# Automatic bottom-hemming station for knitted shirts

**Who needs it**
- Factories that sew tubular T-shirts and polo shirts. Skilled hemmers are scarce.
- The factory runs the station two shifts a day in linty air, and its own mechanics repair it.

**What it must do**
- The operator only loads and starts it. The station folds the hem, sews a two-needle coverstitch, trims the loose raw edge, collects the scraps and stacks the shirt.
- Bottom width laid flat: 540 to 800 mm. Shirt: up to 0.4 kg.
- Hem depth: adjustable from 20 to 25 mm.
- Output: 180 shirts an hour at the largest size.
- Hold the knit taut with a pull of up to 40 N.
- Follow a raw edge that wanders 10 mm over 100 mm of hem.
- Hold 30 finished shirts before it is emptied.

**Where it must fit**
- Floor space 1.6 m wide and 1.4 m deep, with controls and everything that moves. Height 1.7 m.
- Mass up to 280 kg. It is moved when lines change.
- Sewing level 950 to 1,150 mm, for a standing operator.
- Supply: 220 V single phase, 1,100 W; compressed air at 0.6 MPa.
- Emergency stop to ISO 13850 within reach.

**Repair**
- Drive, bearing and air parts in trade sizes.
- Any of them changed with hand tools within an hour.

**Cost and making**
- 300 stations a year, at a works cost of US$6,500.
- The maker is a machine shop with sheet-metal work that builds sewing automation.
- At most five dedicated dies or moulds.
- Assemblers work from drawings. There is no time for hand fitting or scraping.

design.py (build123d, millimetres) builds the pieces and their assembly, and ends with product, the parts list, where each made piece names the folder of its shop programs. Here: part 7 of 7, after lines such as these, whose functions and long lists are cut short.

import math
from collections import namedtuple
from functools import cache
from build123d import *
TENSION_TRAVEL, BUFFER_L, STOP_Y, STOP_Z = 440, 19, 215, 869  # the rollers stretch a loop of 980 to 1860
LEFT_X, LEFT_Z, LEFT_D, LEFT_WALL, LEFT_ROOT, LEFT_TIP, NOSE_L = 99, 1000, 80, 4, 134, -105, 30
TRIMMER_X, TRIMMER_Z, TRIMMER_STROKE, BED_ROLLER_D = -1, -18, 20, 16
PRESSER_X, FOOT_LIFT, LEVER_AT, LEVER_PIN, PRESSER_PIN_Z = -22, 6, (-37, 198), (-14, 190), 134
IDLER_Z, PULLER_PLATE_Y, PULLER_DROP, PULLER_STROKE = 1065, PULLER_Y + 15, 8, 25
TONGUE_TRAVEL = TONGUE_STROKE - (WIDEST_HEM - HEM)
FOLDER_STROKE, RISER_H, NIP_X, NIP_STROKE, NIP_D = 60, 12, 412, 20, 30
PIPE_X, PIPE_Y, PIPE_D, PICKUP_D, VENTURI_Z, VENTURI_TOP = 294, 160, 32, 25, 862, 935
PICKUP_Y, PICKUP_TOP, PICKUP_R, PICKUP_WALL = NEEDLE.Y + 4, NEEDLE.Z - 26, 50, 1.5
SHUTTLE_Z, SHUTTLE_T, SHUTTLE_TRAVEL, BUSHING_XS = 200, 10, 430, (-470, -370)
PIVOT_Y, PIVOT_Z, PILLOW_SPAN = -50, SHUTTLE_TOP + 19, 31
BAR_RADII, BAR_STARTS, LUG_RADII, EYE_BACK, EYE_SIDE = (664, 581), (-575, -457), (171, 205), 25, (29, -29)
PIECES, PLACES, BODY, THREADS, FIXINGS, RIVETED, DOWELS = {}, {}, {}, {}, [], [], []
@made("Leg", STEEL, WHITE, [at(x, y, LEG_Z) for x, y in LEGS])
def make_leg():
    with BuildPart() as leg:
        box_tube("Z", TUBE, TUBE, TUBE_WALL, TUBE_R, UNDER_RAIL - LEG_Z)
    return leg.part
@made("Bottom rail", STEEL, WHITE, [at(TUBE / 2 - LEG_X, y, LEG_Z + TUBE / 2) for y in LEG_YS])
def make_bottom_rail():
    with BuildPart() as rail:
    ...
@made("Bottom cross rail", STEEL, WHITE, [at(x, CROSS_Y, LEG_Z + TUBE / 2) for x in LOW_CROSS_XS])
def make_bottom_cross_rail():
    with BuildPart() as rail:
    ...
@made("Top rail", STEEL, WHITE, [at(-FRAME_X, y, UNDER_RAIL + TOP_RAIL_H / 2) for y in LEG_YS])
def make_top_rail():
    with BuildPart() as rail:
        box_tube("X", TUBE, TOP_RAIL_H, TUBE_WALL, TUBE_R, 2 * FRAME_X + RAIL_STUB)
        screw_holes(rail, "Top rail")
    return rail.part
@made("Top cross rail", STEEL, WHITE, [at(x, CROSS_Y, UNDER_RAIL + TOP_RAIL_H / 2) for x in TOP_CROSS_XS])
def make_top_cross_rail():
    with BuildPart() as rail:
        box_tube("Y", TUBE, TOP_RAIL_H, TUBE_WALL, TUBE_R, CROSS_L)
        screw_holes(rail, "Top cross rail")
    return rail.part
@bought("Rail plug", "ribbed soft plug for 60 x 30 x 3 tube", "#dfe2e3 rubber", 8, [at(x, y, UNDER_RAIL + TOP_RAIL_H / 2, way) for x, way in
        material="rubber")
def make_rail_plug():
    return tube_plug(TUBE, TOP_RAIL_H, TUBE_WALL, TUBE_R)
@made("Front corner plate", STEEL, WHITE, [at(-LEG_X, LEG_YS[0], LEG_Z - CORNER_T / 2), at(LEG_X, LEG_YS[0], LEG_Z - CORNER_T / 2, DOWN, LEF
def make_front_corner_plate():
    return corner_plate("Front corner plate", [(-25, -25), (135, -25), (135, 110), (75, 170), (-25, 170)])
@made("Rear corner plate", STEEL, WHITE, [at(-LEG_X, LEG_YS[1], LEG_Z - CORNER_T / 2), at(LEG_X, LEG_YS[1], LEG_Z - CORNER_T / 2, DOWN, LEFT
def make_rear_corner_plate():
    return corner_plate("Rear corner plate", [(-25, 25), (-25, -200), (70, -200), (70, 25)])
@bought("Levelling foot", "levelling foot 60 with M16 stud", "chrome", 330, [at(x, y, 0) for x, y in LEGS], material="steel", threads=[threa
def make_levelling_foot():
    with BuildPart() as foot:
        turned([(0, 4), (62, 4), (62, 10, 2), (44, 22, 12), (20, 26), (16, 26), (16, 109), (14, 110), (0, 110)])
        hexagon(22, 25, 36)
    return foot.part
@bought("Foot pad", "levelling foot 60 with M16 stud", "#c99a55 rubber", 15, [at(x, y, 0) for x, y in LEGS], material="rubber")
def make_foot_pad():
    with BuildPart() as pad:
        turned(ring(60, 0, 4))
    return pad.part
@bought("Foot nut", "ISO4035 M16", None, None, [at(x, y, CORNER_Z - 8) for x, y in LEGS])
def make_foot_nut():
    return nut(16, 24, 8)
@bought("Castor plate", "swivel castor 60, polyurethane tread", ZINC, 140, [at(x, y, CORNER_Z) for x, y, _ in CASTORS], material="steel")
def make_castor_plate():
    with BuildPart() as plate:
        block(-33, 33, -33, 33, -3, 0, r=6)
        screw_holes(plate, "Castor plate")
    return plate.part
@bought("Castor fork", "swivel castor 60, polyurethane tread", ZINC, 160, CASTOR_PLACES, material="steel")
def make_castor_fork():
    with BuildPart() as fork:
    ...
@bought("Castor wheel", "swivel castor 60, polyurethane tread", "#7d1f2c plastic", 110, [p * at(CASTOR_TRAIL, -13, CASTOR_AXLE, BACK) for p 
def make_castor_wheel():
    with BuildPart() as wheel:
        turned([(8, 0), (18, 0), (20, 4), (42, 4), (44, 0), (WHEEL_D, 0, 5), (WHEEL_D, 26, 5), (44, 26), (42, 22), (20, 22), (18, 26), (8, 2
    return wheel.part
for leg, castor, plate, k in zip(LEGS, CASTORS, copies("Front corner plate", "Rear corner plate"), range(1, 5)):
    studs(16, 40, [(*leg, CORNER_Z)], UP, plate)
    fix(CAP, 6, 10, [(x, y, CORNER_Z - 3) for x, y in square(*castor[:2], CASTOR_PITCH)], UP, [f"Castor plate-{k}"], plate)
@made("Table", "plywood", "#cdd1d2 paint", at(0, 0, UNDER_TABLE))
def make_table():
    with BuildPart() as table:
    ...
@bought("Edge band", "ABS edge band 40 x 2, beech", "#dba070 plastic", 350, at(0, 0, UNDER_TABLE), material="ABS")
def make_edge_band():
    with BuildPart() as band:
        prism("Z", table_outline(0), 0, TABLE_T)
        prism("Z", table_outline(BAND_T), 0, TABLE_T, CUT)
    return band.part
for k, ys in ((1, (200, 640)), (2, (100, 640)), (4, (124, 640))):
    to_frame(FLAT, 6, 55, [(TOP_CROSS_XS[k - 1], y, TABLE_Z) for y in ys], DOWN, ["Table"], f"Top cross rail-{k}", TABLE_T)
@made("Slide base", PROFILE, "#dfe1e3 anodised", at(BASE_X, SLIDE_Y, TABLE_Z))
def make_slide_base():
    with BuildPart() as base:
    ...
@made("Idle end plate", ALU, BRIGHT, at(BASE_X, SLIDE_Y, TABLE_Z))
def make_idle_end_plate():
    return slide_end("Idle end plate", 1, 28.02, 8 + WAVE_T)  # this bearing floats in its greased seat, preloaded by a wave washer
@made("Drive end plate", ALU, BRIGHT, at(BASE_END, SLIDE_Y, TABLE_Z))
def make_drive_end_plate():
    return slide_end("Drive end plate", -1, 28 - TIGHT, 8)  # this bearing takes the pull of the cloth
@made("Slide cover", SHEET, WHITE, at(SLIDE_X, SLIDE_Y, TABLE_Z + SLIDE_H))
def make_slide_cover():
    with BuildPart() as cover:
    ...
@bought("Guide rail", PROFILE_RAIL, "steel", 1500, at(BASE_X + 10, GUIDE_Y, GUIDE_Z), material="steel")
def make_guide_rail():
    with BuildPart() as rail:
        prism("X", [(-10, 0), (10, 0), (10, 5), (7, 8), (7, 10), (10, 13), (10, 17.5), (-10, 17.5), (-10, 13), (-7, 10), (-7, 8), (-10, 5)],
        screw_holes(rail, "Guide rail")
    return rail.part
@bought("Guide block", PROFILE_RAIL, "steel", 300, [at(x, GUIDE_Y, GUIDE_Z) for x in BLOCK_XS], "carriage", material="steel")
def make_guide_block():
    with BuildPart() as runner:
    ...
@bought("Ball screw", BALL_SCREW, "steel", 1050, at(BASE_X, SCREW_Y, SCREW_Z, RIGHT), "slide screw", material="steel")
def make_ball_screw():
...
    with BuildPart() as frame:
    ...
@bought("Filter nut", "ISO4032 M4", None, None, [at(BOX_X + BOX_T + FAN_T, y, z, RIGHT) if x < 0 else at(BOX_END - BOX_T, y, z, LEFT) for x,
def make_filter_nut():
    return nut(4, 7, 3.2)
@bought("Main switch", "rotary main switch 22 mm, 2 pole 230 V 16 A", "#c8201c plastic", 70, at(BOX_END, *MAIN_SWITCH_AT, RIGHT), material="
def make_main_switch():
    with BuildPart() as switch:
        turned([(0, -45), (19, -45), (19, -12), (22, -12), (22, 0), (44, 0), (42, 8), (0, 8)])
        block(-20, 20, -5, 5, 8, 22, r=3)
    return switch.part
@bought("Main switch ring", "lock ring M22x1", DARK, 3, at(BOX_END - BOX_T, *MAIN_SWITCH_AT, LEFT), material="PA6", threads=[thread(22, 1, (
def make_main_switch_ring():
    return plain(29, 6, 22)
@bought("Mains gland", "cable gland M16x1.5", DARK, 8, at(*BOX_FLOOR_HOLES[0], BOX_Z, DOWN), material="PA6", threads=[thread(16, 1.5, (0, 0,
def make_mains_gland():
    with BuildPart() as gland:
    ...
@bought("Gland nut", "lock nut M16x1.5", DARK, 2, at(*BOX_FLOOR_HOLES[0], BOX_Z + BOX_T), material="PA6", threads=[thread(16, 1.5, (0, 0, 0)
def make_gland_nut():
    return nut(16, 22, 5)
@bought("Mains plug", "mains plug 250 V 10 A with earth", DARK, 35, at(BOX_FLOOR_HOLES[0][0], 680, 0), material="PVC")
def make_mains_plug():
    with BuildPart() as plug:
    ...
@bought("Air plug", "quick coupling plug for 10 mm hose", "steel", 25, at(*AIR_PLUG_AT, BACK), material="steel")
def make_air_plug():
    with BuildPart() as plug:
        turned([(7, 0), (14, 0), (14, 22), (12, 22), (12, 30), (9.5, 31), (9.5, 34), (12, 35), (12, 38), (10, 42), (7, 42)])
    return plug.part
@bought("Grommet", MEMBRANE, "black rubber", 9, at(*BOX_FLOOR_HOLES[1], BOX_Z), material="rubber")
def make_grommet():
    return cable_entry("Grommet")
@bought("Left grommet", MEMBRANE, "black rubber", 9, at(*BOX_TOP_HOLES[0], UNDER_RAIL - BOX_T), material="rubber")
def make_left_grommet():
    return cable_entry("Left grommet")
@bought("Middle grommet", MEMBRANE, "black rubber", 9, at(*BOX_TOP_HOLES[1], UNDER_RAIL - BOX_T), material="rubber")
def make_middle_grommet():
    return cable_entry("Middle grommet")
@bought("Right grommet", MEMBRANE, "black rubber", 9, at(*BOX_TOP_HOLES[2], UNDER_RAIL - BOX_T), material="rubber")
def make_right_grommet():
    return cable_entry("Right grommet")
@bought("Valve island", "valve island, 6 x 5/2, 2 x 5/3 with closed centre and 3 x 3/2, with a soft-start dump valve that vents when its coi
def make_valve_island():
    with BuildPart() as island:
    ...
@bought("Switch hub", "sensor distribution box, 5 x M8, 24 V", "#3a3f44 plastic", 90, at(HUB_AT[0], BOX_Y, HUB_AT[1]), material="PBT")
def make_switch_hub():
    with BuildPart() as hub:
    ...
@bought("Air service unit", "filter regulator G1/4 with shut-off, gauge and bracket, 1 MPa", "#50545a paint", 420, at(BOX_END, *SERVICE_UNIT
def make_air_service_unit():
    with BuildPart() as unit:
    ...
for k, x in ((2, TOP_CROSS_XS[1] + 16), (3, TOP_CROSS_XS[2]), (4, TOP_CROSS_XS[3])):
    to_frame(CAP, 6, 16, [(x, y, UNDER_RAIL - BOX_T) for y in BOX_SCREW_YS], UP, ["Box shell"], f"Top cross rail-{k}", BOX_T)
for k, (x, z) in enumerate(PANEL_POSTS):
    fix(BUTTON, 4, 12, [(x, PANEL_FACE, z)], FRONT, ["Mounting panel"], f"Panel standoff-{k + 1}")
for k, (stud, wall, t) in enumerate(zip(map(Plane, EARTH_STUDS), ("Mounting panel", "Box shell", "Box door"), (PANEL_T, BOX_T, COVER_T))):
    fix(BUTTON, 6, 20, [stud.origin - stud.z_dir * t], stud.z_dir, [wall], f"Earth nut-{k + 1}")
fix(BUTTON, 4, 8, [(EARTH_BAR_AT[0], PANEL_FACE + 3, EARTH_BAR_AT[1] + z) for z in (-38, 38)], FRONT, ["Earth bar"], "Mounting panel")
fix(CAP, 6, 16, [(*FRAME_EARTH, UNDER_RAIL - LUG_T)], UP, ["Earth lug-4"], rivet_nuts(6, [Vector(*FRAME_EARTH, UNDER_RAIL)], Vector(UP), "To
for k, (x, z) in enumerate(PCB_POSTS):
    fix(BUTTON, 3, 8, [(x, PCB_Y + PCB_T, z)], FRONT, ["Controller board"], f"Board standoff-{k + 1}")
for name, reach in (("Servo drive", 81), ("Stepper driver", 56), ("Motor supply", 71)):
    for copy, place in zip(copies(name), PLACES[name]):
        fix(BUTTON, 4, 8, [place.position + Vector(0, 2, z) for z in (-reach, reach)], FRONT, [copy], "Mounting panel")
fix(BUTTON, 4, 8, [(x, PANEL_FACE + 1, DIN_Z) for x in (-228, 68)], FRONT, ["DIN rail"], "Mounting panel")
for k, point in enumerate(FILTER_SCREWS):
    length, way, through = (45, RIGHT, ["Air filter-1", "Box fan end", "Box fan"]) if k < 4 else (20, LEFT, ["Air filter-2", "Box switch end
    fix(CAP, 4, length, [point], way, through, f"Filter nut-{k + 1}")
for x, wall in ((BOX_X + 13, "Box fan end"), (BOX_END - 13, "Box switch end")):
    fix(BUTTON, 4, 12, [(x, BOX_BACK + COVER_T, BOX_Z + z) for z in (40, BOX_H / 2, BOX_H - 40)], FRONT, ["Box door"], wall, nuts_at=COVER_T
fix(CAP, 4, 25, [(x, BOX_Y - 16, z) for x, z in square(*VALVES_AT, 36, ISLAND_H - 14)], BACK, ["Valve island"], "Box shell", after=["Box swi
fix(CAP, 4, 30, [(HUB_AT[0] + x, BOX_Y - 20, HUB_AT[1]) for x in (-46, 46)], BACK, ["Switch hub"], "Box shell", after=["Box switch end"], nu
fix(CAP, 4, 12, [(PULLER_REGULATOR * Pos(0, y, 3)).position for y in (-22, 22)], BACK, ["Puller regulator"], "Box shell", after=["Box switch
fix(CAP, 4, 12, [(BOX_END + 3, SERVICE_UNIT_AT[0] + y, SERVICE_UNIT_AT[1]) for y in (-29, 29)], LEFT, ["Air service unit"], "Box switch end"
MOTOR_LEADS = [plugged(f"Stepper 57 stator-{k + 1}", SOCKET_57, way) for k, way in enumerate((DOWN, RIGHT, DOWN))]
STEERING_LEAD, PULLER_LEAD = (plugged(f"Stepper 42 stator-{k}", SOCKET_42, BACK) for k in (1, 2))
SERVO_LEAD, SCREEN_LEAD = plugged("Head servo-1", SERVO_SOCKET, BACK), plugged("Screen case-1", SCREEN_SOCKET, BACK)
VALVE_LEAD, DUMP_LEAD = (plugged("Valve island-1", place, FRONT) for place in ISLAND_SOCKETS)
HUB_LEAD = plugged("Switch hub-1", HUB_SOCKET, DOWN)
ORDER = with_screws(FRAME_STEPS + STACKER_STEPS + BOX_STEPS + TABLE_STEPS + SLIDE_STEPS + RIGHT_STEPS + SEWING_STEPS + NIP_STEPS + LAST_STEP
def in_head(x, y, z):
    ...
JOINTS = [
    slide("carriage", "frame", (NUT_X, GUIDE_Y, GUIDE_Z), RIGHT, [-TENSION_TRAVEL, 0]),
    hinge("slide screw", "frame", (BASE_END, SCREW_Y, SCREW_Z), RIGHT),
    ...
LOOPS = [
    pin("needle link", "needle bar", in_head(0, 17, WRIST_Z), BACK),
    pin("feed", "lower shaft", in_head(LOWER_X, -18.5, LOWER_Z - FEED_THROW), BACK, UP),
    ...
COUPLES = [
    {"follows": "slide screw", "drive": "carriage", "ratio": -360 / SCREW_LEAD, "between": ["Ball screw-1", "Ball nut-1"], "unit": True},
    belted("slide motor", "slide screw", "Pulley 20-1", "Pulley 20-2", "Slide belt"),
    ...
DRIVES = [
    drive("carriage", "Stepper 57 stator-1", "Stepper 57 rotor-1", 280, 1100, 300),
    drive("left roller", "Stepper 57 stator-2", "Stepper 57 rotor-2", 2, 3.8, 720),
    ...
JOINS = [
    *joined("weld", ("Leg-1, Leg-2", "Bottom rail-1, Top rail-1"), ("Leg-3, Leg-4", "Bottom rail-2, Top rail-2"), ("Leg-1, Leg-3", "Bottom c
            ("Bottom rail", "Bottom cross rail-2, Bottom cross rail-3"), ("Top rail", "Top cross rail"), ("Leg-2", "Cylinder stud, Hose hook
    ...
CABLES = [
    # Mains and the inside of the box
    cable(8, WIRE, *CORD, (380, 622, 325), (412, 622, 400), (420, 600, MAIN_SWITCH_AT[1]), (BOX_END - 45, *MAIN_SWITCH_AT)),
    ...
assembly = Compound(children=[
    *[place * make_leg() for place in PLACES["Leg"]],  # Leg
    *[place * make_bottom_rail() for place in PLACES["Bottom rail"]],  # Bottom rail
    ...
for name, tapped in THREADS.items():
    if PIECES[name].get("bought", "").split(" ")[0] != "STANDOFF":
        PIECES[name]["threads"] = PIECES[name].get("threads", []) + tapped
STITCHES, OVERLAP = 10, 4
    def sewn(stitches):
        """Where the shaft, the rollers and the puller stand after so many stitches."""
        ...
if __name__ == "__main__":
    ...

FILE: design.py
    product = {
        "name": "Automatic bottom hemming workstation",
        "yearly": 300,
        "pieces": PIECES,
        "bodies": {body: [copy for copy in BODY if BODY[copy] == body] for body in ["frame", *(j["moves"] for j in JOINTS)]},
        "joins": JOINS,
        "joints": JOINTS,
        "loops": LOOPS,
        "couples": COUPLES,
        "drives": DRIVES,
        "stops": [{"joint": "carriage", "at": -TENSION_TRAVEL, "between": ["Saddle-1", "Slide buffer-1"]}, {"joint": "carriage", "at": 0, "between": ["Saddle-1", "Home buffer-1"]},
                  {"joint": "shuttle", "at": 0, "between": ["Ball bushing-1", "Rod buffer-1"]}, {"joint": "shuttle", "at": SHUTTLE_TRAVEL, "between": ["Ball bushing-2", "Rod buffer-2"]}],
        "springs": [{"copy": "Presser spring-1", "from": ["presser", list(in_head(PRESSER_X, 0, PRESSER_PIN_Z + 6))], "to": ["frame", list(in_head(PRESSER_X, 0, PRESSER_PIN_Z + 70))]}],
        "slings": [["Slide chain-1", "frame", "carriage"], ["Stacker chain-1", "frame", "shuttle"]],
        "tools": [{"on": "Left roller tube-1", "at": [LEFT_X, 0, LEFT_Z], "payload_kg": 0.4}, {"on": "Swing bar-1", "at": [-200, PIVOT_Y - BAR_FORWARD, PIVOT_Z + BAR_RADII[0]], "payload_kg": 0.4}],
        "cables": CABLES,
        "order": ORDER,
        "carries": [{"on": ["Stacking board-1"], "newtons": 120}],  # thirty garments
        "show": [
            {"move": {"carriage": -300, "folder": FOLDER_STROKE, "presser": FOOT_LIFT, "puller": 12}, "seconds": 1},
            {"move": {"nip": NIP_STROKE, "folder": 0, "left roller": 360, "right roller": 360, "steering": 720}, "seconds": 1},
            {"move": {"presser": 0, "puller": -PULLER_DROP}, "seconds": 0.3},
            {"move": sewn(STITCHES), "seconds": 1.4, "steady": True},
            {"move": {**sewn(STITCHES + OVERLAP), "tongue": TONGUE_TRAVEL, "folder": FOLDER_STROKE}, "seconds": 0.5, "steady": True},
            {"move": {"trimmer": TRIMMER_STROKE}, "seconds": 0.15},
            {"move": {"trimmer": 0}, "seconds": 0.15},
            {"move": {"carriage": 0, "nip": 0, "puller": 12, "presser": FOOT_LIFT, "shuttle": SHUTTLE_TRAVEL}, "seconds": 1.2},
            {"move": {"swing": SWING_RANGE, "clamp": CLAMP_RANGE}, "seconds": 0.6},
            {"move": {"swing": 0}, "seconds": 0.5},
            {"move": {"shuttle": 0}, "seconds": 1.1},
            {"move": {"flap": FLAP_RANGE, "clamp": 0, "tongue": 0}, "seconds": 0.5}],
        "spec": {"grams": 241000,
                 "volts": 220, "watts": 1100, "size": [1450, None, 1500],
                 "flows": [{"of": "air", "bar": 0, "in": [PIPE_X, PICKUP_Y + 5, PICKUP_TOP], "out": [PIPE_X, PIPE_Y, PIPE_Z + 5], "bore": 18}]},
    }
